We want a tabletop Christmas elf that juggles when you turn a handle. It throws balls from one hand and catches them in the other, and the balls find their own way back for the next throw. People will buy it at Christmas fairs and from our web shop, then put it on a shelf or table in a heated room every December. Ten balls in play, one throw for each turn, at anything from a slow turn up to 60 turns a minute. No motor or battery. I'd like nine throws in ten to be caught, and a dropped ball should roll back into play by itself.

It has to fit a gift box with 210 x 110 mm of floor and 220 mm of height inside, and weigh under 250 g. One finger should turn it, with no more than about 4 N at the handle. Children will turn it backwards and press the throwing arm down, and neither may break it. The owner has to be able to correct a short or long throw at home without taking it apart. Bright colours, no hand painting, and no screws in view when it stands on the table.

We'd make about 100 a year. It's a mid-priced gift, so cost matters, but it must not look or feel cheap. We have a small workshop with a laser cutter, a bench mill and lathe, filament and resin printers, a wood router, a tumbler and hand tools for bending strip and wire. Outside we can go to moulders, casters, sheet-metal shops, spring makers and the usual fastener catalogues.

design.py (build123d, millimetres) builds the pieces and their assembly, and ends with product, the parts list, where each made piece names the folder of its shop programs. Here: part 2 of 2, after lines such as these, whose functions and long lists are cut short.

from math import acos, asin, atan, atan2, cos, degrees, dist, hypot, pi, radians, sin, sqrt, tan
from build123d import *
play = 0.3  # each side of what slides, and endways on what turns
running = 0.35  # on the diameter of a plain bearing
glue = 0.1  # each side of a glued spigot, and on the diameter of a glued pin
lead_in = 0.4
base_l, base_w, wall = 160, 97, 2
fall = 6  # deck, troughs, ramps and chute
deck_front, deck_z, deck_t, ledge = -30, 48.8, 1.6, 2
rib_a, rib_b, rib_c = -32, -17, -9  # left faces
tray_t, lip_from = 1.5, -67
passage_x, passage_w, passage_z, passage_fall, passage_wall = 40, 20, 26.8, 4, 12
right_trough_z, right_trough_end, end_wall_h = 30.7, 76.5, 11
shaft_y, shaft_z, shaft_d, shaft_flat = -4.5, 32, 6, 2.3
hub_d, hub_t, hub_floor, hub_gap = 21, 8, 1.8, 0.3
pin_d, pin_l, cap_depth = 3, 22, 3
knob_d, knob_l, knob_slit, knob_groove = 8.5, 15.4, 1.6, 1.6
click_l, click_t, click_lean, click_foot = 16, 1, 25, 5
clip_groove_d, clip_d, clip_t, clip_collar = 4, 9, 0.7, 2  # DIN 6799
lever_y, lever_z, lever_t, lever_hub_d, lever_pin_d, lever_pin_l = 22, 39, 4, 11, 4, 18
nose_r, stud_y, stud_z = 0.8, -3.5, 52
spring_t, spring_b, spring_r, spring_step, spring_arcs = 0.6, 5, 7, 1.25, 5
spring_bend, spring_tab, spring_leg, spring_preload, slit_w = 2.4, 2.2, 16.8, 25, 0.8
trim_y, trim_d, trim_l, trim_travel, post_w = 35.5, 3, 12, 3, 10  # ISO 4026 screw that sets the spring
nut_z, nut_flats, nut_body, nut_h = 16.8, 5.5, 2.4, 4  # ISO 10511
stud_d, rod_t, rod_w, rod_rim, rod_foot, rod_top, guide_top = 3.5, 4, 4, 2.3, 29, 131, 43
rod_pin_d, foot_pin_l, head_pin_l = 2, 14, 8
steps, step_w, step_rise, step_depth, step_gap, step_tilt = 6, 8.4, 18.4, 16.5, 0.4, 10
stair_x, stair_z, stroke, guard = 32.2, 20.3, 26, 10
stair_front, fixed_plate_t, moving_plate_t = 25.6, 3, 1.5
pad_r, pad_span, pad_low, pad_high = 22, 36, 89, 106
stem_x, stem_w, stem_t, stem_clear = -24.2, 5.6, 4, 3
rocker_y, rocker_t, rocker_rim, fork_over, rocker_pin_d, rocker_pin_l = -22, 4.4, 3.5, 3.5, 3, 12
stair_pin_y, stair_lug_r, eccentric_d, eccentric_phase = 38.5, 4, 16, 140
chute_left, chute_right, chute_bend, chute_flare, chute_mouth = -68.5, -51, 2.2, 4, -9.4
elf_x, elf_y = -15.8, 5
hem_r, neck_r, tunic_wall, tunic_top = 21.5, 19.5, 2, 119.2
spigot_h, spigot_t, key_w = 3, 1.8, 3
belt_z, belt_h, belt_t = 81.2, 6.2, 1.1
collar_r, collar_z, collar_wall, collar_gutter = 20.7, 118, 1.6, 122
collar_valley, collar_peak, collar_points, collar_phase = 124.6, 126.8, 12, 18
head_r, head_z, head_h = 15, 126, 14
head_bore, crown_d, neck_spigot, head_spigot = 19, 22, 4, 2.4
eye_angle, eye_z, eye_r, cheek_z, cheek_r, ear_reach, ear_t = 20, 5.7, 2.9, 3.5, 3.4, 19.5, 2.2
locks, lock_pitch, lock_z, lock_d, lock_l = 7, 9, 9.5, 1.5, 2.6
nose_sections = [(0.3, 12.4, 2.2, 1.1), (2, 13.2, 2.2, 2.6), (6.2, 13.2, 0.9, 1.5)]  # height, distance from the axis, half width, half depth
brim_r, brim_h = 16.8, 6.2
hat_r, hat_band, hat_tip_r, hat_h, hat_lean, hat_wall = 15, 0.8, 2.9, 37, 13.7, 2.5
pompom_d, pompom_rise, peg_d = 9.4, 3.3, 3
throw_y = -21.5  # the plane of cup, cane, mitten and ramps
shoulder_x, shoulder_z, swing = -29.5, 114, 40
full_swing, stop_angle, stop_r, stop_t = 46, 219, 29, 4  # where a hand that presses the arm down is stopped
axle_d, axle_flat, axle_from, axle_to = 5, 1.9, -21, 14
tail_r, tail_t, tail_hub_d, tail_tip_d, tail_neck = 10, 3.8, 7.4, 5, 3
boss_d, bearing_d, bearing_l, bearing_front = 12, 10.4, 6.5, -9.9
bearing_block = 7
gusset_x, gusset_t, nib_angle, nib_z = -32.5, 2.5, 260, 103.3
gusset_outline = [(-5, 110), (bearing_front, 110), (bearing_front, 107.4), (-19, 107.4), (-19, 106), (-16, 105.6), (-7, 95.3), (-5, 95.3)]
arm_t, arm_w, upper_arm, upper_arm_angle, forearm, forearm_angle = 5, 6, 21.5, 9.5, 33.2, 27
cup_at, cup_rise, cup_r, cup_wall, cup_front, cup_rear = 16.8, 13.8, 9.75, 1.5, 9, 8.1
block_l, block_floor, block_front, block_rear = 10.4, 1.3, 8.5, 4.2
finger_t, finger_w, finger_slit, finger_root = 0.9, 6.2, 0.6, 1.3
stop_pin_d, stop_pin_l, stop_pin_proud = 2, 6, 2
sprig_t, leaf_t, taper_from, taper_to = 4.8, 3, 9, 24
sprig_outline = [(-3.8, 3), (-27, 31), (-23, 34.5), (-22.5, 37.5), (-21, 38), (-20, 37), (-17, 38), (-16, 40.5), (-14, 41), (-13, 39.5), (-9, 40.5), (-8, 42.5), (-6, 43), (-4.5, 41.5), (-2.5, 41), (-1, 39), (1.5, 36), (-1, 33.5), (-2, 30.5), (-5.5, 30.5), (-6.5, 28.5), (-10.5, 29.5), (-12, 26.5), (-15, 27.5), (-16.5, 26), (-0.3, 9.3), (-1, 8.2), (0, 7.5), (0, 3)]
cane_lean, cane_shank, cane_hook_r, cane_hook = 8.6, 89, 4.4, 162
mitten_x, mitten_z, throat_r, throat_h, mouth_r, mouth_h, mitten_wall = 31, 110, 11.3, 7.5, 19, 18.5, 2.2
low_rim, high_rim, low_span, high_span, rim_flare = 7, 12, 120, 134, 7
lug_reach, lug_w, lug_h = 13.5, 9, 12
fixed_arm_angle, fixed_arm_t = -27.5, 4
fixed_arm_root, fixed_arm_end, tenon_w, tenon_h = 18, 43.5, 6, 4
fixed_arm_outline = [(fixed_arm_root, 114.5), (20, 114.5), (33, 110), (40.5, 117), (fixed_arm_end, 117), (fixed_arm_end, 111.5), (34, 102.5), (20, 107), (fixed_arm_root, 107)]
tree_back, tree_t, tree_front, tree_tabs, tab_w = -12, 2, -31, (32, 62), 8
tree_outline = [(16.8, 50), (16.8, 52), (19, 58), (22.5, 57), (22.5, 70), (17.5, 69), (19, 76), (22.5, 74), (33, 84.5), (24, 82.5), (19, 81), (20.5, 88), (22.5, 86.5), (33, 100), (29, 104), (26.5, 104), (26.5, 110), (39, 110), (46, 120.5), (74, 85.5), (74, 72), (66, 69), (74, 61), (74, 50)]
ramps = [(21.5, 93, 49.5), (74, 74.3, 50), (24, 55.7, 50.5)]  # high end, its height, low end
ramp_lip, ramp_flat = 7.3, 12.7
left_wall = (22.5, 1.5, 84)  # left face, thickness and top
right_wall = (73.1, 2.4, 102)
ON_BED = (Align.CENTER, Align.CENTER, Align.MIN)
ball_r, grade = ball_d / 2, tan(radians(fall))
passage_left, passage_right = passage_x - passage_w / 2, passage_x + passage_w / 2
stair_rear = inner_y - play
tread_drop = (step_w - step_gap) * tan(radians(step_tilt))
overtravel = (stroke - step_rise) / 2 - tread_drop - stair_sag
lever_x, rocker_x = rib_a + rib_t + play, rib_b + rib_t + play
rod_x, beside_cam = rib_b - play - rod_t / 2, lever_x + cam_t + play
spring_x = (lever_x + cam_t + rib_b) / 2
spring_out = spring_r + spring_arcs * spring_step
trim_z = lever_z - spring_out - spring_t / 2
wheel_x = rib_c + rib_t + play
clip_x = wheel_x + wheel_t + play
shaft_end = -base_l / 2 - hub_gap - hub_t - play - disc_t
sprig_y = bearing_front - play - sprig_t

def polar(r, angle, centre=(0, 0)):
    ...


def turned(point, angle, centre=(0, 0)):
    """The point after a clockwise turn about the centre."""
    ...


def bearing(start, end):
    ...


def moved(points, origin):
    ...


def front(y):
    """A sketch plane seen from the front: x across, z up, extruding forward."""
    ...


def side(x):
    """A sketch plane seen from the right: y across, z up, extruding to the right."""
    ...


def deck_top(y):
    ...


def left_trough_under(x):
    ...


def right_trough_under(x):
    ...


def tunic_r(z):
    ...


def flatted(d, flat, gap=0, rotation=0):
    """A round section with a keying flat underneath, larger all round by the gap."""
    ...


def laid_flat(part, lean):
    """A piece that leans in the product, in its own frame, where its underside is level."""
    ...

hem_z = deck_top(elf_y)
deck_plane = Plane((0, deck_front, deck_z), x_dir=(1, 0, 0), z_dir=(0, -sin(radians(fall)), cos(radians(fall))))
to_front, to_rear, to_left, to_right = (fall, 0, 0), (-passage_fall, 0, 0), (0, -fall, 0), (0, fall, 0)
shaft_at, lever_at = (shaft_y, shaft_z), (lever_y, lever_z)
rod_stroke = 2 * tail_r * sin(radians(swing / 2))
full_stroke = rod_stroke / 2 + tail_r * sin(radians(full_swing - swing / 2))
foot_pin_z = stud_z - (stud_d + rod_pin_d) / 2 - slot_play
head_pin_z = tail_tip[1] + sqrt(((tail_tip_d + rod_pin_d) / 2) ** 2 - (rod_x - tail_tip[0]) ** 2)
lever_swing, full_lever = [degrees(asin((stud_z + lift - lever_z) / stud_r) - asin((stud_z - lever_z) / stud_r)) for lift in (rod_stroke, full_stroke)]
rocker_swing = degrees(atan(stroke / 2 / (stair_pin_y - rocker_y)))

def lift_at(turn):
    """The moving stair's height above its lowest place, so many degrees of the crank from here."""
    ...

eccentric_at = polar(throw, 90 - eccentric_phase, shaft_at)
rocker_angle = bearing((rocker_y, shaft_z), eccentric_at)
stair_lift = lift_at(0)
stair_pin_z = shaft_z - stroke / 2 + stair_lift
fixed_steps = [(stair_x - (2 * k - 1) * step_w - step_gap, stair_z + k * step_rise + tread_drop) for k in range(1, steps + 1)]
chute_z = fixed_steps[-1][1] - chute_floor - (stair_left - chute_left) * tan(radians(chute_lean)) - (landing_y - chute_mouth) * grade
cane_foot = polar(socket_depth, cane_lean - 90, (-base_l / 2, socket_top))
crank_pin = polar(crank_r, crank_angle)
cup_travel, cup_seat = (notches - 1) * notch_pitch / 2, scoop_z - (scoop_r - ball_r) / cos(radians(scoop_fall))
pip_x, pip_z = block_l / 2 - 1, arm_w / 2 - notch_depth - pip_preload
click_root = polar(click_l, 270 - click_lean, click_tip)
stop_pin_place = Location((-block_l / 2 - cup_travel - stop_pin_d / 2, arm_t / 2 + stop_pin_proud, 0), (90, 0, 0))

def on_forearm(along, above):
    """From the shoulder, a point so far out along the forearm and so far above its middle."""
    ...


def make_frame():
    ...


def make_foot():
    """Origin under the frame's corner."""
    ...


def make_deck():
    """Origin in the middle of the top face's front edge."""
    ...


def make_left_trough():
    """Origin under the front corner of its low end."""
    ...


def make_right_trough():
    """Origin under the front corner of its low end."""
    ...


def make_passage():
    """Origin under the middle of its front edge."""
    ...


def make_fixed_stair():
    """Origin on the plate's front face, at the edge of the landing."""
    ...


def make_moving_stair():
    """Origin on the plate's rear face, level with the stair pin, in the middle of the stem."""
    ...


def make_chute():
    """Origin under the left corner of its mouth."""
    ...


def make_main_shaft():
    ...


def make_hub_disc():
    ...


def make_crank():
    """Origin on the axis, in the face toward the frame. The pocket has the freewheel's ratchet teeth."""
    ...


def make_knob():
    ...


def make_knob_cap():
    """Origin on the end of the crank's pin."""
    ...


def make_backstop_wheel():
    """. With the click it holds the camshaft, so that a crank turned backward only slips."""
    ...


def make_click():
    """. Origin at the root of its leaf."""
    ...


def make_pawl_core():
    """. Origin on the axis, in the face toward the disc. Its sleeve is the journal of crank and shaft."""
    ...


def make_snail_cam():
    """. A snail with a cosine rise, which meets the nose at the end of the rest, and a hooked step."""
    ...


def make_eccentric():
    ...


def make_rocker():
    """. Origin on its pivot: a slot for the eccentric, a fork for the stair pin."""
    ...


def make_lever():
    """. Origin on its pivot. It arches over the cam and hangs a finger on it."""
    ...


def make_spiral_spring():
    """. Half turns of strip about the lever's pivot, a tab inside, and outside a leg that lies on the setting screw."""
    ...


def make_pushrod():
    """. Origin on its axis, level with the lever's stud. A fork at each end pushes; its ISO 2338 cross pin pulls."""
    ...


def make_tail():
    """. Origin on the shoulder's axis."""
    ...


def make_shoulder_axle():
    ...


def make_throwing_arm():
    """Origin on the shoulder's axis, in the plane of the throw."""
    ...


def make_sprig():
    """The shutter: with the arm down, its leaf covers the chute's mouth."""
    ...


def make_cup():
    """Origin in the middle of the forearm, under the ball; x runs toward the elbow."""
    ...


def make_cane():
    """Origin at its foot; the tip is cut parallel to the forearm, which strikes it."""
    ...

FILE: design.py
def make_tunic():
    """Origin on its axis, in the deck's face."""
    height, x, z, face = tunic_top - hem_z, shoulder_x - elf_x, shoulder_z - hem_z, bearing_front - elf_y
    with BuildPart() as hollow:
        with BuildSketch(front(0)):
            Polygon((0, -4), (tunic_r(hem_z - 4) - tunic_wall, -4), (neck_r - tunic_wall, height), (0, height), align=None)
        revolve(axis=Axis.Z)
        # It leaves a block for the shoulder's two bearings, with a way for the tail
        with BuildSketch(front(0)):
            Polygon((x + bearing_block, collar_z - hem_z), (-hem_r, collar_z - hem_z), (-hem_r, z - hem_r), (x + bearing_block, z - bearing_d / 2), align=None)
        extrude(amount=hem_r, both=True, mode=Mode.SUBTRACT)
        with Locations((x - tail_hub_d / 2 - play, 0, 0)):
            Box(2 * tail_r, tail_t + 2 * play, collar_z - hem_z, align=(Align.MIN, Align.CENTER, Align.MIN))
    with BuildPart() as tunic:
        with BuildSketch(front(0)):
            Polygon((0, -4), (tunic_r(hem_z - 4), -4), (neck_r, height), (0, height), align=None)
        revolve(axis=Axis.Z)
        # Front bearing on its bracket
        with BuildSketch(front(face)):
            with Locations((x, z)):
                Circle(bearing_d / 2 - 0.2)
        extrude(amount=-bearing_l)
        with BuildSketch(side(gusset_x - elf_x)):
            Polygon(*moved(gusset_outline, (elf_y, hem_z)), align=None)
        extrude(amount=gusset_t)
        with BuildSketch(Plane.XZ.rotated((0, 0, nib_angle))):
            with Locations((tunic_r(nib_z) - glue, nib_z - hem_z)):
                Polygon((0, 0), (1.5, 2), (1.5, 3), (0, 3), align=None)
        extrude(amount=gusset_t / 4, both=True)
        # Lug that the sprig's stem comes down on, and pad that the fixed stair is glued to
        with BuildSketch(Plane.XZ.rotated((0, 0, stop_angle))):
            Polygon((neck_r - 1, z), (stop_r, z), (stop_r, z - 3), (neck_r - 1, z - 4 - stop_r + neck_r), align=None)
        lug = extrude(amount=stop_t / 2, both=True, mode=Mode.PRIVATE)
        near, far = [turned(point, -full_swing) for point in sprig_outline[:2]]
        add(split(lug, Plane((x + near[0], 0, z + near[1]), z_dir=(far[1] - near[1], 0, near[0] - far[0])), Keep.BOTTOM, mode=Mode.PRIVATE))
        with BuildSketch(Plane.XZ.rotated((0, 0, 90 - pad_span / 2))):
            Polygon(*moved([(neck_r, pad_low - 0.5), (pad_r, pad_low + 2), (pad_r, pad_high), (neck_r, pad_high)], (0, hem_z)), align=None)
        revolve(axis=Axis.Z, revolution_arc=pad_span)
        add(hollow.part, mode=Mode.SUBTRACT)
        # Spot faces for sprig and arm, and the axle's bore
        for start, d, depth in ((face, bearing_d + 2 * play, sprig_t + 1), (face - sprig_t, boss_d + 2 * play, 4), (face, axle_d + running, bearing_front - axle_to - 1)):
            with BuildSketch(front(start)):
                with Locations((x, z)):
                    Circle(d / 2)
            extrude(amount=depth, mode=Mode.SUBTRACT)
        # Mortise of the fixed arm and key for the deck's spigot
        with Locations(Location((*polar(neck_r, fixed_arm_angle), fixed_arm_outline[-1][1] - hem_z - glue), (0, 0, fixed_arm_angle))):
            Box(4 * tunic_wall, fixed_arm_t + 2 * glue, fixed_arm_outline[0][1] - fixed_arm_outline[-1][1] + 2 * glue, align=ON_BED, mode=Mode.SUBTRACT)
        with Locations((hem_r - tunic_wall + 0.5, 0, -1)):
            Box(spigot_t + 0.5, key_w, spigot_h + 1, align=(Align.MAX, Align.CENTER, Align.MIN))
        split(bisect_by=Plane((0, 0, 0), z_dir=deck_plane.z_dir), keep=Keep.TOP)
    return laid_flat(tunic.part, to_front)


def make_belt():
    with BuildPart() as belt:
        with BuildSketch(front(0)):
            low, high = tunic_r(belt_z) + 0.05, tunic_r(belt_z + belt_h) + 0.05
            Polygon((low, 0), (low + belt_t, 0), (high + belt_t, belt_h), (high, belt_h), align=None)
        revolve(axis=Axis.Z)
        # Open at the back, to spring over the hem
        Box(0.6, 2 * hem_r, belt_h, align=(Align.CENTER, Align.MIN, Align.MIN), mode=Mode.SUBTRACT)
    return belt.part


def neck_section(d, gap=0):
    """The flat at the back of each spigot sets the face and the hat's lean."""
    return flatted(d, d / 2 - 1, gap, 180)


def make_collar():
    gutter, valley, peak, neck = [z - collar_z for z in (collar_gutter, collar_valley, collar_peak, head_z)]
    with BuildPart() as collar:
        with BuildSketch(front(0)):
            Polygon((0, 0), (collar_r, 0), (collar_r, peak), (collar_r - collar_wall, peak), (collar_r - collar_wall, gutter), (head_r, gutter), (head_r - 3.5, neck), (0, neck), align=None)
        revolve(axis=Axis.Z)
        # Jagged edge
        for k in range(collar_points):
            with BuildSketch(Plane.YZ.rotated((0, 0, collar_phase + 360 * k / collar_points)).offset(collar_r - 2 * collar_wall)):
                half = (collar_r - collar_wall) * sin(pi / collar_points)
                Polygon((-half, peak), (0, valley), (half, peak), align=None)
            extrude(amount=3 * collar_wall, mode=Mode.SUBTRACT)
        with BuildSketch(Plane.XY.offset(neck)):
            add(neck_section(head_bore, -glue))
        extrude(amount=neck_spigot)
        chamfer(collar.faces().sort_by(Axis.Z)[-1].edges(), lead_in)
        # Upper guide of the pushrod, groove for the tunic's rim and notch for its bearing
        with Locations((rod_x - elf_x, 0)):
            Box(rod_t + 2 * play, rod_w + 2 * play, 2 * peak, align=ON_BED, mode=Mode.SUBTRACT)
        with BuildSketch(side(rod_x - elf_x)):
            half, eaves = tail_t / 2 + rod_rim + 2 * play, head_pin_z + full_stroke + rod_rim + 0.5 - collar_z
            Polygon((-half, 0), (half, 0), (half, eaves), (0, eaves + half), (-half, eaves), align=None)
        extrude(amount=tail_tip_d / 2 + 1.5, both=True, mode=Mode.SUBTRACT)
        with Locations((shoulder_x + tail_hub_d / 4 - elf_x, 0)):
            Box(tail_r, tail_t + 4 * play, tail_neck, align=(Align.MIN, Align.CENTER, Align.MIN), mode=Mode.SUBTRACT)
        with BuildSketch():
            Circle(neck_r + glue + 0.05)
            Circle(neck_r - tunic_wall - glue, mode=Mode.SUBTRACT)
        extrude(amount=tunic_top - collar_z, mode=Mode.SUBTRACT)
        with BuildSketch(front(bearing_front - elf_y + bearing_l + glue)):
            with Locations((shoulder_x - elf_x, shoulder_z - collar_z)):
                Circle(bearing_d / 2 + play)
        extrude(amount=10, mode=Mode.SUBTRACT)
        with Locations((shoulder_x + 2 * play - elf_x, bearing_front + play - elf_y, 0)):
            Box(collar_r, collar_r, peak, align=(Align.MAX, Align.MAX, Align.MIN), mode=Mode.SUBTRACT)
    return collar.part


def make_head():
    def on_face(angle, r, z):
        return Location((*polar(r, angle - 90), z), (0, 0, angle))

    with BuildPart() as head:
        with BuildSketch(front(0)):
            with BuildLine():
                ThreePointArc((head_r - 2.4, 0), (head_r, head_h / 2), (head_r - 1.2, head_h))
                Polyline((head_r - 1.2, head_h), (0, head_h), (0, 0), (head_r - 2.4, 0))
            make_face()
        revolve(axis=Axis.Z)
        for way in (-1, 1):
            with Locations(on_face(way * (eye_angle + 2), head_r - cheek_r - 0.1, cheek_z)):
                Sphere(cheek_r)
            with Locations(on_face(way * eye_angle, head_r + eye_r - 1, eye_z + 0.3)):
                Sphere(eye_r, mode=Mode.SUBTRACT)
            with BuildSketch(front(0)):
                Polygon((way * (head_r - 2), eye_z - 1.5), (way * ear_reach, head_h - 2.8), (way * (head_r - 2), head_h - 2.5), align=None)
            extrude(amount=ear_t / 2, both=True)
        for z, out, half_w, half_d in nose_sections:
            with BuildSketch(Plane((0, -out, z))):
                Ellipse(half_w, half_d)
        loft()
        # Fringe
        with Locations([on_face(lock_pitch * (k - locks // 2), head_r + 0.35, lock_z) for k in range(locks)]):
            Cylinder(lock_d / 2, lock_l, rotation=(-7, 12, 0), mode=Mode.SUBTRACT)
        # Keyed spigot for brim and hat, and bore for the collar's
        with BuildSketch(Plane.XY.offset(head_h)):
            add(neck_section(crown_d))
        extrude(amount=brim_h + head_spigot)
        chamfer(head.faces().sort_by(Axis.Z)[-1].edges(), lead_in)
        with BuildSketch():
            add(neck_section(head_bore))
        extrude(amount=2 * head_h, mode=Mode.SUBTRACT)
    return head.part


def make_brim():
    with BuildPart() as brim:
        with BuildSketch(front(0)):
            with BuildLine():
                Polyline((brim_r - 0.6, brim_h), (0, brim_h), (0, 0), (brim_r - 2.6, 0))
                ThreePointArc((brim_r - 2.6, 0), (brim_r, brim_h - 1.9), (brim_r - 0.6, brim_h))
            make_face()
        revolve(axis=Axis.Z)
        with BuildSketch():
            add(neck_section(crown_d, glue))
        extrude(amount=brim_h, mode=Mode.SUBTRACT)
    return brim.part


def make_hat():
    def level(z):
        share = (z - hat_band) / (hat_h - hat_band)
        return Plane((hat_lean * share, 0, z)), hat_r + (hat_tip_r - hat_r) * share

    with BuildPart() as hat:
        Cylinder(hat_r, hat_band, align=ON_BED)
        for plane, r in (level(hat_band), level(hat_h)):
            with BuildSketch(plane):
                Circle(r)
        loft()
        with Locations(level(hat_h)[0]):
            Cylinder(peg_d / 2, peg_d, align=ON_BED)
        # Hollow, with the seat for the head's spigot
        with BuildSketch(Plane.XY.offset(head_spigot + play)):
            Circle(crown_d / 2 + 2 * glue)
        with BuildSketch(level(hat_h - 4)[0]):
            Circle(level(hat_h - 4)[1] - hat_wall)
        loft(mode=Mode.SUBTRACT)
        with BuildSketch():
            add(neck_section(crown_d, glue))
        extrude(amount=head_spigot + play, mode=Mode.SUBTRACT)
    return hat.part


def make_pompom():
    with BuildPart() as pompom:
        with Locations((0, 0, pompom_rise)):
            Sphere(pompom_d / 2)
        split(bisect_by=Plane.XY, keep=Keep.TOP)
        Cylinder(peg_d / 2 + glue, peg_d + 0.5, align=ON_BED, mode=Mode.SUBTRACT)
    return pompom.part


def make_fixed_arm():
    """Origin on the elf's axis, at shoulder height; x runs out along the arm."""
    with BuildPart() as arm:
        with BuildSketch(front(0)) as bar:
            Polygon(*moved(fixed_arm_outline, (0, shoulder_z)), align=None)
            fillet(bar.vertices().sort_by(Axis.Y)[0], 0.8)
        extrude(amount=fixed_arm_t / 2, both=True)
    return arm.part


def make_mitten():
    """Origin in the middle of the throat's outlet."""
    with BuildPart() as mitten:
        with BuildSketch(front(0)):
            Polygon((throat_r - mitten_wall, 0), (throat_r, 0), (throat_r, throat_h), (mouth_r, mouth_h - 0.6), (mouth_r, mouth_h), (mouth_r - mitten_wall - 0.4, mouth_h), (throat_r - mitten_wall, throat_h + 0.7), align=None)
        revolve(axis=Axis.Z)
        # A low rim that the ball comes over, and a high one that stops it
        for angle, high, rim_span in ((180, low_rim, low_span), (0, high_rim, high_span)):
            with BuildSketch(Plane.XZ.rotated((0, 0, angle - rim_span / 2))):
                out, flare = mouth_r - 0.6, high * tan(radians(rim_flare))
                Polygon((out - 2, mouth_h), (out, mouth_h), (out + flare, mouth_h + high), (out - 2 + flare, mouth_h + high), align=None)
            revolve(axis=Axis.Z, revolution_arc=rim_span)
        with Locations((-lug_reach, 0, 0)):
            Box(lug_reach - throat_r + 1.8, lug_w, lug_h, align=(Align.MIN, Align.CENTER, Align.MIN))
        with Locations((-lug_reach, -1.5, 5.5)):
            Box(1.6, 0.7, 4.5, mode=Mode.SUBTRACT)
        # Socket for the fixed arm and notch for the tree's tenon
        wrist = Location((*polar(fixed_arm_end, fixed_arm_angle, (elf_x - mitten_x, elf_y - throw_y)), 0), (0, 0, fixed_arm_angle))
        with Locations(wrist * Pos(1)):
            Box(4, fixed_arm_t + 2.6, throat_h + 1, align=(Align.MAX, Align.CENTER, Align.MIN))
        with Locations(wrist * Pos(glue)):
            Box(8, fixed_arm_t + 2 * glue, fixed_arm_outline[4][1] - mitten_z + glue, align=(Align.MAX, Align.CENTER, Align.MIN), mode=Mode.SUBTRACT)
        with Locations((0, throat_r, 0)):
            Box(tenon_w + 2 * glue, 3 * mitten_wall, tenon_h + glue, align=ON_BED, mode=Mode.SUBTRACT)
    return mitten.part


def ramp_under(ramp, x):
    return ramp[1] - abs(x - ramp[0]) * grade


def make_tree():
    """Origin on the back plate's front face, at the deck, under the mitten."""
    origin, depth = (mitten_x, deck_top(tree_back)), tree_back - tree_front
    with BuildPart() as tree:
        with BuildSketch(front(0)) as plate:
            Polygon(*moved(tree_outline, origin), align=None)
            fillet(plate.vertices().sort_by(Axis.Y)[-1], 0.8)
            with Locations((0, mitten_z - origin[1])):
                Rectangle(tenon_w, 2 * tenon_h)
        extrude(amount=-tree_t)
        for ramp in ramps:
            high, z, low = ramp
            with BuildSketch(Plane((high - origin[0], 0, z - origin[1]), x_dir=(0, 1, 0), z_dir=(1, 0, 0))):
                Polygon((tree_t, 0), (tree_t, tray_t), (-ramp_flat, tray_t), (0.8 - depth, ramp_lip), (-depth, ramp_lip), (-depth, 0), align=None)
            extrude(amount=hypot(low - high, z - ramp_under(ramp, low)), dir=(low - high, 0, ramp_under(ramp, low) - z))
        for (x, t, top), bottom in ((left_wall, ramps[2][1]), (right_wall, 0)):
            with BuildSketch(front(tree_t)):
                with Locations((x - origin[0], bottom - origin[1])):
                    Rectangle(t, top - bottom, align=(Align.MIN, Align.MIN))
            extrude(amount=depth + tree_t)
        split(bisect_by=Plane((0, 0, glue), z_dir=deck_plane.z_dir), keep=Keep.TOP)
        with Locations([(x - origin[0], tree_t / 2, 0) for x in tree_tabs]):
            Box(tab_w, tree_t, 2 * (deck_t + 0.5))
    return tree.part


def make_ball():
    with BuildPart() as ball:
        Sphere(ball_r)
    return ball.part


def make_dowel_pin(d, length):
    """ISO 2338."""
    with BuildPart() as pin:
        Cylinder(d / 2, length, align=ON_BED)
        chamfer(pin.edges().filter_by(GeomType.CIRCLE), 0.3)
    return pin.part


def make_set_screw():
    """ISO 4026. Origin in the middle of the face with the socket."""
    with BuildPart() as screw:
        Cylinder(trim_d / 2, trim_l, align=(Align.CENTER, Align.CENTER, Align.MAX))
        chamfer(screw.edges().sort_by(Axis.Z)[0], 0.35)
        with BuildSketch():
            RegularPolygon(trim_d / 4, 6, major_radius=False)
        extrude(amount=-2, mode=Mode.SUBTRACT)
    return screw.part


def make_lock_nut():
    """ISO 10511."""
    with BuildPart() as nut:
        with BuildSketch():
            RegularPolygon(nut_flats / 2, 6, major_radius=False)
        extrude(amount=nut_body)
        Cylinder(nut_flats / 2 - 0.15, nut_h, align=ON_BED)
        chamfer(nut.edges().sort_by(Axis.Z)[-1], lead_in)
        Cylinder(trim_d / 2, nut_h, align=ON_BED, mode=Mode.SUBTRACT)
    return nut.part


def make_clip():
    """DIN 6799."""
    with BuildPart() as clip:
        with BuildSketch():
            Circle(clip_d / 2)
            Circle(clip_groove_d / 2, mode=Mode.SUBTRACT)
            Rectangle(clip_d, clip_groove_d - 0.7, align=(Align.MIN, Align.CENTER), mode=Mode.SUBTRACT)
        extrude(amount=clip_t)
    return clip.part


def on_ramp(ramp, x):
    return x, tree_back - ball_r - 0.5, ramp_under(ramp, x) + tray_t + ball_r / cos(radians(fall))


def on_step(right, top):
    """A ball on a tread's upper edge, against the next riser."""
    x = right - step_w + ball_r
    return x, (stair_front + fixed_plate_t + stair_rear - moving_plate_t) / 2, top + sqrt(ball_r**2 - (right - x) ** 2)


def along(path, turn):
    """The place on a path of (crank angle, x, z) at that crank angle."""
    turn = min(max(turn, path[0][0]), path[-1][0])
    a, b = next(pair for pair in zip(path, path[1:]) if turn <= pair[1][0])
    return [p + (q - p) * (turn - a[0]) / (b[0] - a[0]) for p, q in zip(a[1:], b[1:])]


def loose_ball(name, on, start, heading, pivot, sense, path, clear=0, after=()):
    """A ball only lies in its track."""
    home, keys = (start[0], start[2]), []
    radius, first = dist(home, pivot), radians(bearing(pivot, home) - heading)
    for turn in show_turns:
        x, z = turned(along(path, turn), heading, pivot)
        angle = asin((z - pivot[1]) / radius)
        angle = angle if cos(first) > 0 else pi - angle
        swung = (sense * degrees(first - angle) + 90) % 360 - 90
        keys.append({f"{name}.slide": max(round(x - pivot[0] - radius * cos(angle), 2), 0), f"{name}.turn": max(round(swung, 2), 0)})
    slide, turn = [max(values) for values in zip(*(key.values() for key in keys))]
    way = polar(1, heading)
    joint = {"name": name, "type": "turn-slide", "on": on, "moves": name, "at": [pivot[0], start[1], pivot[1]], "axis": [way[0], 0, way[1]], "about": [0, sense, 0], "range": {"slide": [0, slide + clear], "turn": [0, turn]}, "loose": True}
    joint["after"] = {f"{other['name']}.slide": other["range"]["slide"][1] for other in (joint, *after)}
    return joint, keys


show_turns, thrown = range(0, 391, 13), 234

if __name__ == "__main__":
    foot, ball = make_foot(), make_ball()
    short_pin = make_dowel_pin(rocker_pin_d, rocker_pin_l)
    brim_z = head_z + head_h
    hat_z = brim_z + brim_h
    hub_x = -base_l / 2 - hub_gap
    pin_end = (hub_x - hub_t - knob_l - 2 * play, shaft_y + crank_pin[0], shaft_z + crank_pin[1])
    shoulder = Location((shoulder_x, throw_y, shoulder_z))
    cup_place = shoulder * Location((on_forearm(cup_at, 0)[0], 0, on_forearm(cup_at, 0)[1]), (0, forearm_angle, 0))
    trough_y, trough_lift = (deck_front - base_w / 2 + tray_t) / 2, (tray_t + ball_r) / cos(radians(fall)) + 0.03
    in_cup = tuple((cup_place * Pos(0, 0, cup_seat)).position)
    on_tree = [on_ramp(ramp, x) for ramp, x in zip(ramps, (45.5, 58, 40.5))]
    in_troughs = [(-36, trough_y, left_trough_under(-36) + trough_lift), (63, trough_y, right_trough_under(63) + trough_lift)]
    on_stair = [on_step(*step) for step in fixed_steps[:4]]
    corners = [Location((sx * base_l / 2, sy * base_w / 2, 0), (0, 0, 90 * k)) for k, (sx, sy) in enumerate(((-1, -1), (1, -1), (1, 1), (-1, 1)))]
    assembly = Compound(children=[
        Location() * make_frame(),  # Frame-1
        *[corner * foot for corner in corners],  # Foot
        deck_plane.location * make_deck(),  # Deck-1
        Location((passage_left, -base_w / 2, passage_z), to_right) * make_left_trough(),  # Left trough-1
        Location((passage_right, -base_w / 2, right_trough_z), to_left) * make_right_trough(),  # Right trough-1
        Location((passage_x, -base_w / 2, passage_z), to_rear) * make_passage(),  # Passage-1
        Location((stair_x, stair_front, stair_z)) * make_fixed_stair(),  # Fixed stair-1
        Location((stem_x, stair_rear, stair_pin_z)) * make_moving_stair(),  # Moving stair-1
        Location((chute_left, chute_mouth, chute_z), to_front) * make_chute(),  # Chute-1
        Location((shaft_end, *shaft_at)) * make_main_shaft(),  # Main shaft-1
        Location((shaft_end, *shaft_at)) * make_hub_disc(),  # Hub disc-1
        Location((hub_x - hub_t, *shaft_at)) * make_pawl_core(),  # Pawl core-1
        Location((hub_x, *shaft_at)) * make_crank(),  # Crank-1
        Location((hub_x - hub_t - play, shaft_y + crank_pin[0], shaft_z + crank_pin[1])) * make_knob(),  # Knob-1
        Location(pin_end, (0, 90, 0)) * make_dowel_pin(pin_d, pin_l),  # Crank pin-1
        Location(pin_end) * make_knob_cap(),  # Knob cap-1
        Location((wheel_x, *shaft_at)) * make_backstop_wheel(),  # Backstop wheel-1
        Location((wheel_x, *click_root)) * make_click(),  # Click-1
        Location((clip_x + clip_t, *shaft_at), (0, -90, 0)) * make_clip(),  # Clip-1
        Location((spring_x, trim_y, trim_z - trim_l), (180, 0, 0)) * make_set_screw(),  # Set screw-1
        Location((spring_x, trim_y, nut_z), (0, 0, 90)) * make_lock_nut(),  # Lock nut-1
        Location((lever_x, *shaft_at)) * make_snail_cam(),  # Snail cam-1
        Location((rocker_x, *shaft_at)) * make_eccentric(),  # Eccentric-1
        Location((rocker_x, rocker_y, shaft_z), (rocker_angle, 0, 0)) * make_rocker(),  # Rocker-1
        Location((rib_b, rocker_y, shaft_z), (0, 90, 0)) * short_pin,  # Short pin-1
        Location((rocker_x, stair_pin_y, stair_pin_z), (0, 90, 0)) * short_pin,  # Short pin-2
        Location((lever_x, *lever_at)) * make_lever(),  # Lever-1
        Location((rib_a, *lever_at), (0, 90, 0)) * make_dowel_pin(lever_pin_d, lever_pin_l),  # Lever pin-1
        Location((spring_x, *lever_at)) * make_spiral_spring(),  # Spiral spring-1
        Location((rod_x, elf_y, stud_z)) * make_pushrod(),  # Pushrod-1
        Location((rod_x, elf_y + rod_w / 2 - 0.5, foot_pin_z), (90, 0, 0)) * make_dowel_pin(rod_pin_d, foot_pin_l),  # Foot pin-1
        Location((rod_x, elf_y + head_pin_l / 2, head_pin_z), (90, 0, 0)) * make_dowel_pin(rod_pin_d, head_pin_l),  # Head pin-1
        Location((shoulder_x, elf_y, shoulder_z)) * make_tail(),  # Tail-1
        Location((shoulder_x, axle_from, shoulder_z)) * make_shoulder_axle(),  # Shoulder axle-1
        Location((shoulder_x, sprig_y, shoulder_z)) * make_sprig(),  # Sprig-1
        shoulder * make_throwing_arm(),  # Throwing arm-1
        cup_place * make_cup(),  # Cup-1
        cup_place * stop_pin_place * make_dowel_pin(stop_pin_d, stop_pin_l),  # Stop pin-1
        Location((cane_foot[0], throw_y, cane_foot[1])) * make_cane(),  # Cane-1
        Location((elf_x, elf_y, hem_z), to_front) * make_tunic(),  # Tunic-1
        Location((elf_x, elf_y, belt_z)) * make_belt(),  # Belt-1
        Location((elf_x, elf_y, collar_z)) * make_collar(),  # Collar-1
        Location((elf_x, elf_y, head_z)) * make_head(),  # Head-1
        Location((elf_x, elf_y, brim_z)) * make_brim(),  # Brim-1
        Location((elf_x, elf_y, hat_z)) * make_hat(),  # Hat-1
        Location((elf_x + hat_lean, elf_y, hat_z + hat_h)) * make_pompom(),  # Pompom-1
        Location((elf_x, elf_y, shoulder_z), (0, 0, fixed_arm_angle)) * make_fixed_arm(),  # Fixed arm-1
        Location((mitten_x, throw_y, mitten_z)) * make_mitten(),  # Mitten-1
        Location((mitten_x, tree_back, deck_top(tree_back))) * make_tree(),  # Tree-1
        Location(in_cup) * ball,  # Red ball-1
        Location(on_tree[0]) * ball,  # Yellow ball-1
        Location(on_tree[1]) * ball,  # Blue ball-1
        Location(on_tree[2]) * ball,  # Purple ball-1
        Location(in_troughs[0]) * ball,  # Pink ball-1
        Location(in_troughs[1]) * ball,  # White ball-1
        *[Location(place) * ball for place in on_stair[:2]],  # Silver ball
        *[Location(place) * ball for place in on_stair[2:]],  # Orange ball
    ])

    blue, grey, yellow, red, green, peach, white = [f"{colour} plastic" for colour in ("#9cc5e0", "#c8c6c6", "#e6be28", "#cc1219", "#12753a", "#e8b896", "#f0eeea")]
    printed = {
        "Frame": blue, "Foot": blue, "Deck": blue, "Left trough": grey, "Right trough": grey, "Passage": grey,
        "Fixed stair": yellow, "Moving stair": yellow, "Chute": yellow, "Main shaft": yellow, "Hub disc": yellow, "Pawl core": yellow,
        "Backstop wheel": yellow, "Click": yellow, "Crank": red, "Knob": white, "Knob cap": red, "Snail cam": yellow, "Eccentric": yellow, "Rocker": yellow, "Lever": yellow, "Pushrod": yellow,
        "Tail": green, "Shoulder axle": green, "Sprig": green, "Throwing arm": green, "Cup": peach, "Cane": red,
        "Tunic": green, "Belt": "black plastic", "Collar": white, "Head": peach, "Brim": white, "Hat": red, "Pompom": white,
        "Fixed arm": green, "Mitten": peach, "Tree": green,
    }
    pieces = {name: {"folder": name.lower().replace(" ", "_"), "material": "PLA", "finish": finish} for name, finish in printed.items()}
    balls = {"Red": red, "Yellow": "#edc512 plastic", "Blue": "#1248b4 plastic", "Purple": "#7d2398 plastic", "Pink": "#ec74a4 plastic", "White": white, "Silver": "#b4b6ba plastic", "Orange": "#ee7a1a plastic"}
    pieces |= {f"{colour} ball": {"folder": "ball", "material": "PLA", "finish": finish} for colour, finish in balls.items()}
    pieces["Spiral spring"] = {"folder": "spiral_spring", "material": "stainless spring steel 301", "finish": "stainless steel", "flexible": True}
    pieces["Short pin"] = {"bought": f"ISO2338 {rocker_pin_d}x{rocker_pin_l}"}
    pieces["Lever pin"] = {"bought": f"ISO2338 {lever_pin_d}x{lever_pin_l}"}
    pieces["Stop pin"] = {"bought": f"ISO2338 {stop_pin_d}x{stop_pin_l}"}
    pieces["Foot pin"] = {"bought": f"ISO2338 {rod_pin_d}x{foot_pin_l}"}
    pieces["Head pin"] = {"bought": f"ISO2338 {rod_pin_d}x{head_pin_l}"}
    pieces["Crank pin"] = {"bought": f"ISO2338 {pin_d}x{pin_l}"}
    pieces["Clip"] = {"bought": f"DIN6799 {clip_groove_d}"}
    pieces["Set screw"] = {"bought": f"ISO4026 M{trim_d}x{trim_l}"}
    pieces["Lock nut"] = {"bought": f"ISO10511 M{trim_d}"}
    for name in ("Pawl core", "Click", "Cup"):
        pieces[name]["material"] = "PETG"
    for name in ("Pawl core", "Click", "Belt"):
        pieces[name]["flexible"] = True

    outward = [-cos(radians(forearm_angle)), 0, sin(radians(forearm_angle))]
    finger_x = finger_root - block_l / 2 + 0.2
    launch = [sin(radians(forearm_angle)), 0, cos(radians(forearm_angle))]
    up, down, left, right, ahead, behind = [0, 0, 1], [0, 0, -1], [-1, 0, 0], [1, 0, 0], [0, -1, 0], [0, 1, 0]

    glued = [
        *[(f"Foot-{k}", "Frame-1") for k in (1, 2, 3, 4)],
        *[(f"{name}-1", "Frame-1") for name in ("Deck", "Left trough", "Right trough", "Passage", "Fixed stair", "Cane")],
        *[(f"{name}-1", "Main shaft-1") for name in ("Hub disc", "Pawl core")],
        *[(f"{name}-1", "Shoulder axle-1") for name in ("Tail", "Sprig", "Throwing arm")],
        ("Chute-1", "Fixed stair-1"), ("Tunic-1", "Deck-1"), ("Belt-1", "Tunic-1"), ("Collar-1", "Tunic-1"), ("Head-1", "Collar-1"),
        ("Brim-1", "Head-1"), ("Hat-1", "Head-1"), ("Pompom-1", "Hat-1"), ("Fixed arm-1", "Tunic-1"), ("Tree-1", "Deck-1"),
        ("Mitten-1", "Tree-1"), ("Mitten-1", "Fixed arm-1"),
        ("Fixed stair-1", "Tunic-1"), ("Throwing arm-1", "Sprig-1"), ("Click-1", "Frame-1"), ("Crank pin-1", "Crank-1"), ("Knob cap-1", "Crank pin-1"),
        ("Short pin-1", "Frame-1"), ("Lever pin-1", "Frame-1"), ("Short pin-2", "Moving stair-1"),
        ("Foot pin-1", "Pushrod-1"), ("Head pin-1", "Pushrod-1"), ("Stop pin-1", "Throwing arm-1"),
    ]

    span, climb = mitten_x - in_cup[0], (shoulder_x - in_cup[0]) / (in_cup[2] - shoulder_z)
    flight = [(thrown - 13 + 13 * k, in_cup[0] + span * k / 7, in_cup[2] + span * climb * k / 7 * (1 - k / 7)) for k in range(8)]
    tracks = [loose_ball("red ball", "cup", in_cup, 90 - forearm_angle, (-18, 103), 1, [*flight, (thrown + 91, mitten_x, mitten_z + 6), (thrown + 104, *on_ramp(ramps[0], mitten_x)[::2])], clear=45)]
    landings = [(58.5, on_tree[1][2] + 0.1), (41, on_tree[2][2] + 0.1), (59, deck_top(on_tree[2][1]) + ball_r + 0.1)]
    below = []
    for name, k, way, start in (("purple ball", 2, 1, 0), ("blue ball", 1, -1, 26), ("yellow ball", 0, 1, 52)):
        x, y, z = on_tree[k]
        path = [(start, x, z), (start + 52, *on_ramp(ramps[k], landings[k][0])[::2]), (start + 78, *landings[k])]
        tracks.append(loose_ball(name, "frame", on_tree[k], 90 - way * (90 + fall), (x - way * 60, z - 3), way, path, after=below))
        below = [tracks[-1][0]]
    for k, (x, y, z) in enumerate(on_stair):
        sideways = [(26, x, 0), (65, x - step_w, 0), (182, x - step_w, 0), (234, x - 2 * step_w, 0)]
        path = [(turn, along(sideways, turn)[0], z + max(lift_at(turn) - overtravel - tread_drop + 0.1 if 51 < turn < 300 else 0, step_rise + 0.05 if turn > 209 else 0)) for turn in show_turns]
        tracks.append(loose_ball(f"stair ball {k + 1}", "frame", on_stair[k], 90, (x, z - 60), -1, path, clear=40))
    for name, (x, y, z), way, run in (("pink ball", in_troughs[0], 1, 60), ("white ball", in_troughs[1], -1, 12)):
        path = [(turn, x + way * run * (turn / 390) ** 2, z + 0.05 - grade * run * (turn / 390) ** 2) for turn in show_turns]
        tracks.append(loose_ball(name, "frame", (x, y, z), 90, (x - way * 15, z - 120), way, path, clear=30))
    ball_copies = ["Red ball-1", "Purple ball-1", "Blue ball-1", "Yellow ball-1", "Silver ball-1", "Silver ball-2", "Orange ball-1", "Orange ball-2", "Pink ball-1", "White ball-1"]
    ball_joints = [joint for joint, keys in tracks]
    show = [{"move": {"cup": setting}, "seconds": 0.3} for setting in (cup_travel, 0)]
    for k, turn in list(enumerate(show_turns))[1:]:
        move = {"crank": turn, "knob": -turn}
        show.append({"move": move | {name: value for joint, keys in tracks for name, value in keys[k].items()}, "seconds": 0.2, "steady": True})

    product = {
        "name": "Hand-cranked juggling elf",
        "yearly": 100,
        "pieces": pieces,
        "bodies": {
            "frame": ["Frame-1"],
            "camshaft": ["Main shaft-1", "Hub disc-1", "Pawl core-1", "Snail cam-1", "Eccentric-1", "Backstop wheel-1", "Clip-1"],
            "crank": ["Crank-1", "Crank pin-1", "Knob cap-1"],
            "knob": ["Knob-1"],
            "lever": ["Lever-1"],
            "pushrod": ["Pushrod-1", "Foot pin-1", "Head pin-1"],
            "arm": ["Throwing arm-1", "Sprig-1", "Shoulder axle-1", "Tail-1", "Stop pin-1"],
            "cup": ["Cup-1"],
            **{joint["moves"]: [copy] for joint, copy in zip(ball_joints, ball_copies)},
            "rocker": ["Rocker-1"],
            "stair": ["Moving stair-1", "Short pin-2"],
        },
        "joins": [[*pair, "glue"] for pair in glued],
        "joints": [
            {"name": "crank", "type": "hinge", "on": "frame", "moves": "camshaft", "at": [lever_x, *shaft_at], "axis": left},
            # The click lets the camshaft turn forward only, and the freewheel slips backward without end
            {"name": "freewheel", "type": "hinge", "on": "camshaft", "moves": "crank", "at": [hub_x, *shaft_at], "axis": right, "range": [0, 360], "holds_by": ["Pawl core-1", "Crank-1"]},
            {"name": "knob", "type": "hinge", "on": "crank", "moves": "knob", "at": [hub_x - hub_t - knob_l / 2, shaft_y + crank_pin[0], shaft_z + crank_pin[1]], "axis": left},
            # Lever, pushrod and shoulder have the cam's stroke; a hand can press the arm 6 degrees further, onto the tunic's lug
            {"name": "lever", "type": "hinge", "on": "frame", "moves": "lever", "at": [spring_x, *lever_at], "axis": left, "range": [0, lever_swing]},
            {"name": "pushrod", "type": "slide", "on": "frame", "moves": "pushrod", "at": [rod_x, elf_y, guide_top], "axis": up, "range": [0, rod_stroke]},
            {"name": "shoulder", "type": "hinge", "on": "frame", "moves": "arm", "at": [shoulder_x, elf_y, shoulder_z], "axis": ahead, "range": [0, swing]},
            {"name": "cup", "type": "slide", "on": "arm", "moves": "cup", "at": list(cup_place.position), "axis": outward, "range": [-cup_travel, cup_travel], "holds_by": ["Cup-1", "Throwing arm-1"]},
            {"name": "rocker", "type": "hinge", "on": "frame", "moves": "rocker", "at": [rocker_x + rocker_t / 2, rocker_y, shaft_z], "axis": right, "range": [-rocker_swing - rocker_angle, rocker_swing - rocker_angle]},
            {"name": "stair", "type": "slide", "on": "frame", "moves": "stair", "at": [stem_x, stair_rear - stem_t / 2, shaft_z], "axis": up, "range": [-stair_lift, stroke - stair_lift]},
            *ball_joints,
        ],
        "stops": [{"joint": "shoulder", "at": 0, "between": ["Throwing arm-1", "Cane-1"]}, {"joint": "cup", "at": -cup_travel, "between": ["Cup-1", "Throwing arm-1"]}, {"joint": "cup", "at": cup_travel, "between": ["Cup-1", "Stop pin-1"]}],
        "loops": [
            {"between": ["rocker", "camshaft"], "type": "slot", "at": [rocker_x + rocker_t / 2, *eccentric_at], "axis": right, "along": [0, *polar(1, rocker_angle)]},
            {"between": ["rocker", "stair"], "type": "slot", "at": [rocker_x + rocker_t / 2, stair_pin_y, stair_pin_z], "axis": right, "along": [0, *polar(1, rocker_angle)]},
        ],
        "followers": [{"joint": "lever", "between": ["Lever-1", "Snail cam-1"], "toward": -1}, {"joint": "pushrod", "between": ["Pushrod-1", "Lever-1"], "toward": -1}, {"joint": "shoulder", "between": ["Tail-1", "Head pin-1"], "toward": 1}, {"joint": "detent", "between": ["Cup-1", "Throwing arm-1"], "toward": -1}],
        "limbs": [{"name": "detent", "of": "Cup-1", "box": [[finger_x, block_rear - finger_w - play, pip_z - 0.1], [block_l / 2 + 1, block_rear + 0.5, arm_w / 2 + finger_t + 0.5]], "at": list((cup_place * Pos(finger_x, 0, arm_w / 2 + 0.75)).position), "axis": ahead, "range": [0, 6]}],
        "drives": [],  # the hand turns the crank: there is no motor, supply, board or cable
        "bends": [["Pawl core-1", "Crank-1"], ["Click-1", "Backstop wheel-1"]],
        "springs": [{"copy": "Spiral spring-1", "from": ["frame", [spring_x, lever_y + spring_step + spring_leg, lever_z - spring_out]], "to": ["lever", [spring_x, lever_y + spring_r - spring_bend - spring_tab, lever_z - spring_bend]]}],
        "order": [
            {"put": ["Frame-1"]},
            {"put": [f"Foot-{k}" for k in (1, 2, 3, 4)], "from": down, "travel": 10},
            {"put": ["Passage-1"], "from": up, "travel": 45},
            {"put": ["Left trough-1"], "path": [[0, 0, 40]]},
            {"put": ["Right trough-1"], "from": up, "travel": 35},
            {"put": ["Lock nut-1"], "path": [[0, -10, 0], [0, 0, -20]]},
            {"put": ["Set screw-1"], "from": down, "travel": 20},
            {"group": "sprung lever", "steps": [{"put": ["Lever-1"]}, {"put": ["Spiral spring-1"], "from": right, "travel": 12}]},
            {"put": ["@sprung lever"], "from": up, "travel": 50},
            {"put": ["Lever pin-1"], "path": [[-20, 0, 0], [0, 0, 30]]},
            {"put": ["Pushrod-1"], "from": up, "travel": 40},
            {"put": ["Foot pin-1", "Head pin-1"], "path": [[0, -16, 0], [0, 0, 15]]},
            {"put": ["Snail cam-1"], "from": down, "travel": 45},
            {"group": "stair drive", "steps": [{"put": ["Rocker-1"]}, {"put": ["Eccentric-1"], "from": left, "travel": 8}]},
            {"put": ["@stair drive"], "from": up, "travel": 50},
            {"put": ["Short pin-1"], "path": [[16, 0, 0], [0, 0, 35]]},
            {"put": ["Main shaft-1"], "from": left, "travel": 90},
            {"put": ["Backstop wheel-1"], "from": right, "travel": 12},
            {"put": ["Clip-1"], "from": down, "travel": 30},
            {"put": ["Click-1"], "path": [[0, 0, click_foot + 0.5], [10, 0, 0]]},
            {"put": ["Crank-1"], "from": left, "travel": 15},
            {"put": ["Pawl core-1"], "from": left, "travel": 35},
            *[{"put": [f"{name}-1"], "from": left, "travel": 25} for name in ("Hub disc", "Crank pin", "Knob", "Knob cap")],
            {"put": ["Deck-1"], "from": up, "travel": 85},
            {"put": ["Tail-1"], "from": left, "travel": 8},
            {"put": ["Fixed stair-1"], "from": up, "travel": 60},
            {"put": ["Moving stair-1"], "from": up, "travel": 135},
            {"put": ["Short pin-2"], "path": [[13.5, 0, 0], [0, 0, -25]]},
            {"put": ["Chute-1"], "from": up, "travel": 25},
            {"group": "belted tunic", "steps": [{"put": ["Tunic-1"]}, {"put": ["Belt-1"], "from": down, "travel": 42}]},
            {"put": ["@belted tunic"], "from": up, "travel": 75},
            {"put": ["Shoulder axle-1"], "from": ahead, "travel": 40},
            *[{"put": [f"{name}-1"], "from": up, "travel": 25} for name in ("Collar", "Head", "Brim", "Hat", "Pompom")],
            {"put": ["Sprig-1"], "from": ahead, "travel": 20},
            {"group": "hand", "steps": [{"put": ["Throwing arm-1"]}, {"put": ["Cup-1"], "from": outward, "travel": 30}, {"put": ["Stop pin-1"], "from": behind, "travel": 10}]},
            {"put": ["@hand"], "from": ahead, "travel": 25},
            {"put": ["Cane-1"], "from": [-sin(radians(cane_lean)), 0, cos(radians(cane_lean))], "travel": 25},
            {"put": ["Fixed arm-1"], "from": [*polar(1, fixed_arm_angle), 0], "travel": 10},
            {"put": ["Tree-1"], "path": [[0, 0, 3], [0, -10, 0], [0, 0, 30]]},
            {"put": ["Mitten-1"], "from": up, "travel": 20},
            {"put": ["Red ball-1"], "from": launch, "travel": 50},
            {"put": ["Pink ball-1", "White ball-1"], "path": [[0, 0, 28], [0, -25, 10]]},
            {"put": ["Yellow ball-1"], "path": [[13, 0, 0], [0, -25, 10]]},
            {"put": ["Blue ball-1"], "path": [[0, 0, 8], [0, -25, 0]]},
            {"put": ["Purple ball-1"], "path": [[0, 0, 8], [0, -25, 0]]},
            {"put": [f"{colour} ball-{k}" for colour in ("Silver", "Orange") for k in (1, 2)], "from": up, "travel": 120},
        ],
        "show": show,
        "tools": [{"on": "Cup-1", "at": in_cup, "payload_kg": 0.0022}],
        "spec": {"size": [185, 99, 190], "grams": 217, "work": [{"drive": "crank", "by": "finger", "out": "shoulder", "travel": swing}, {"drive": "crank", "by": "finger", "out": "stair", "travel": stroke}]},
    }
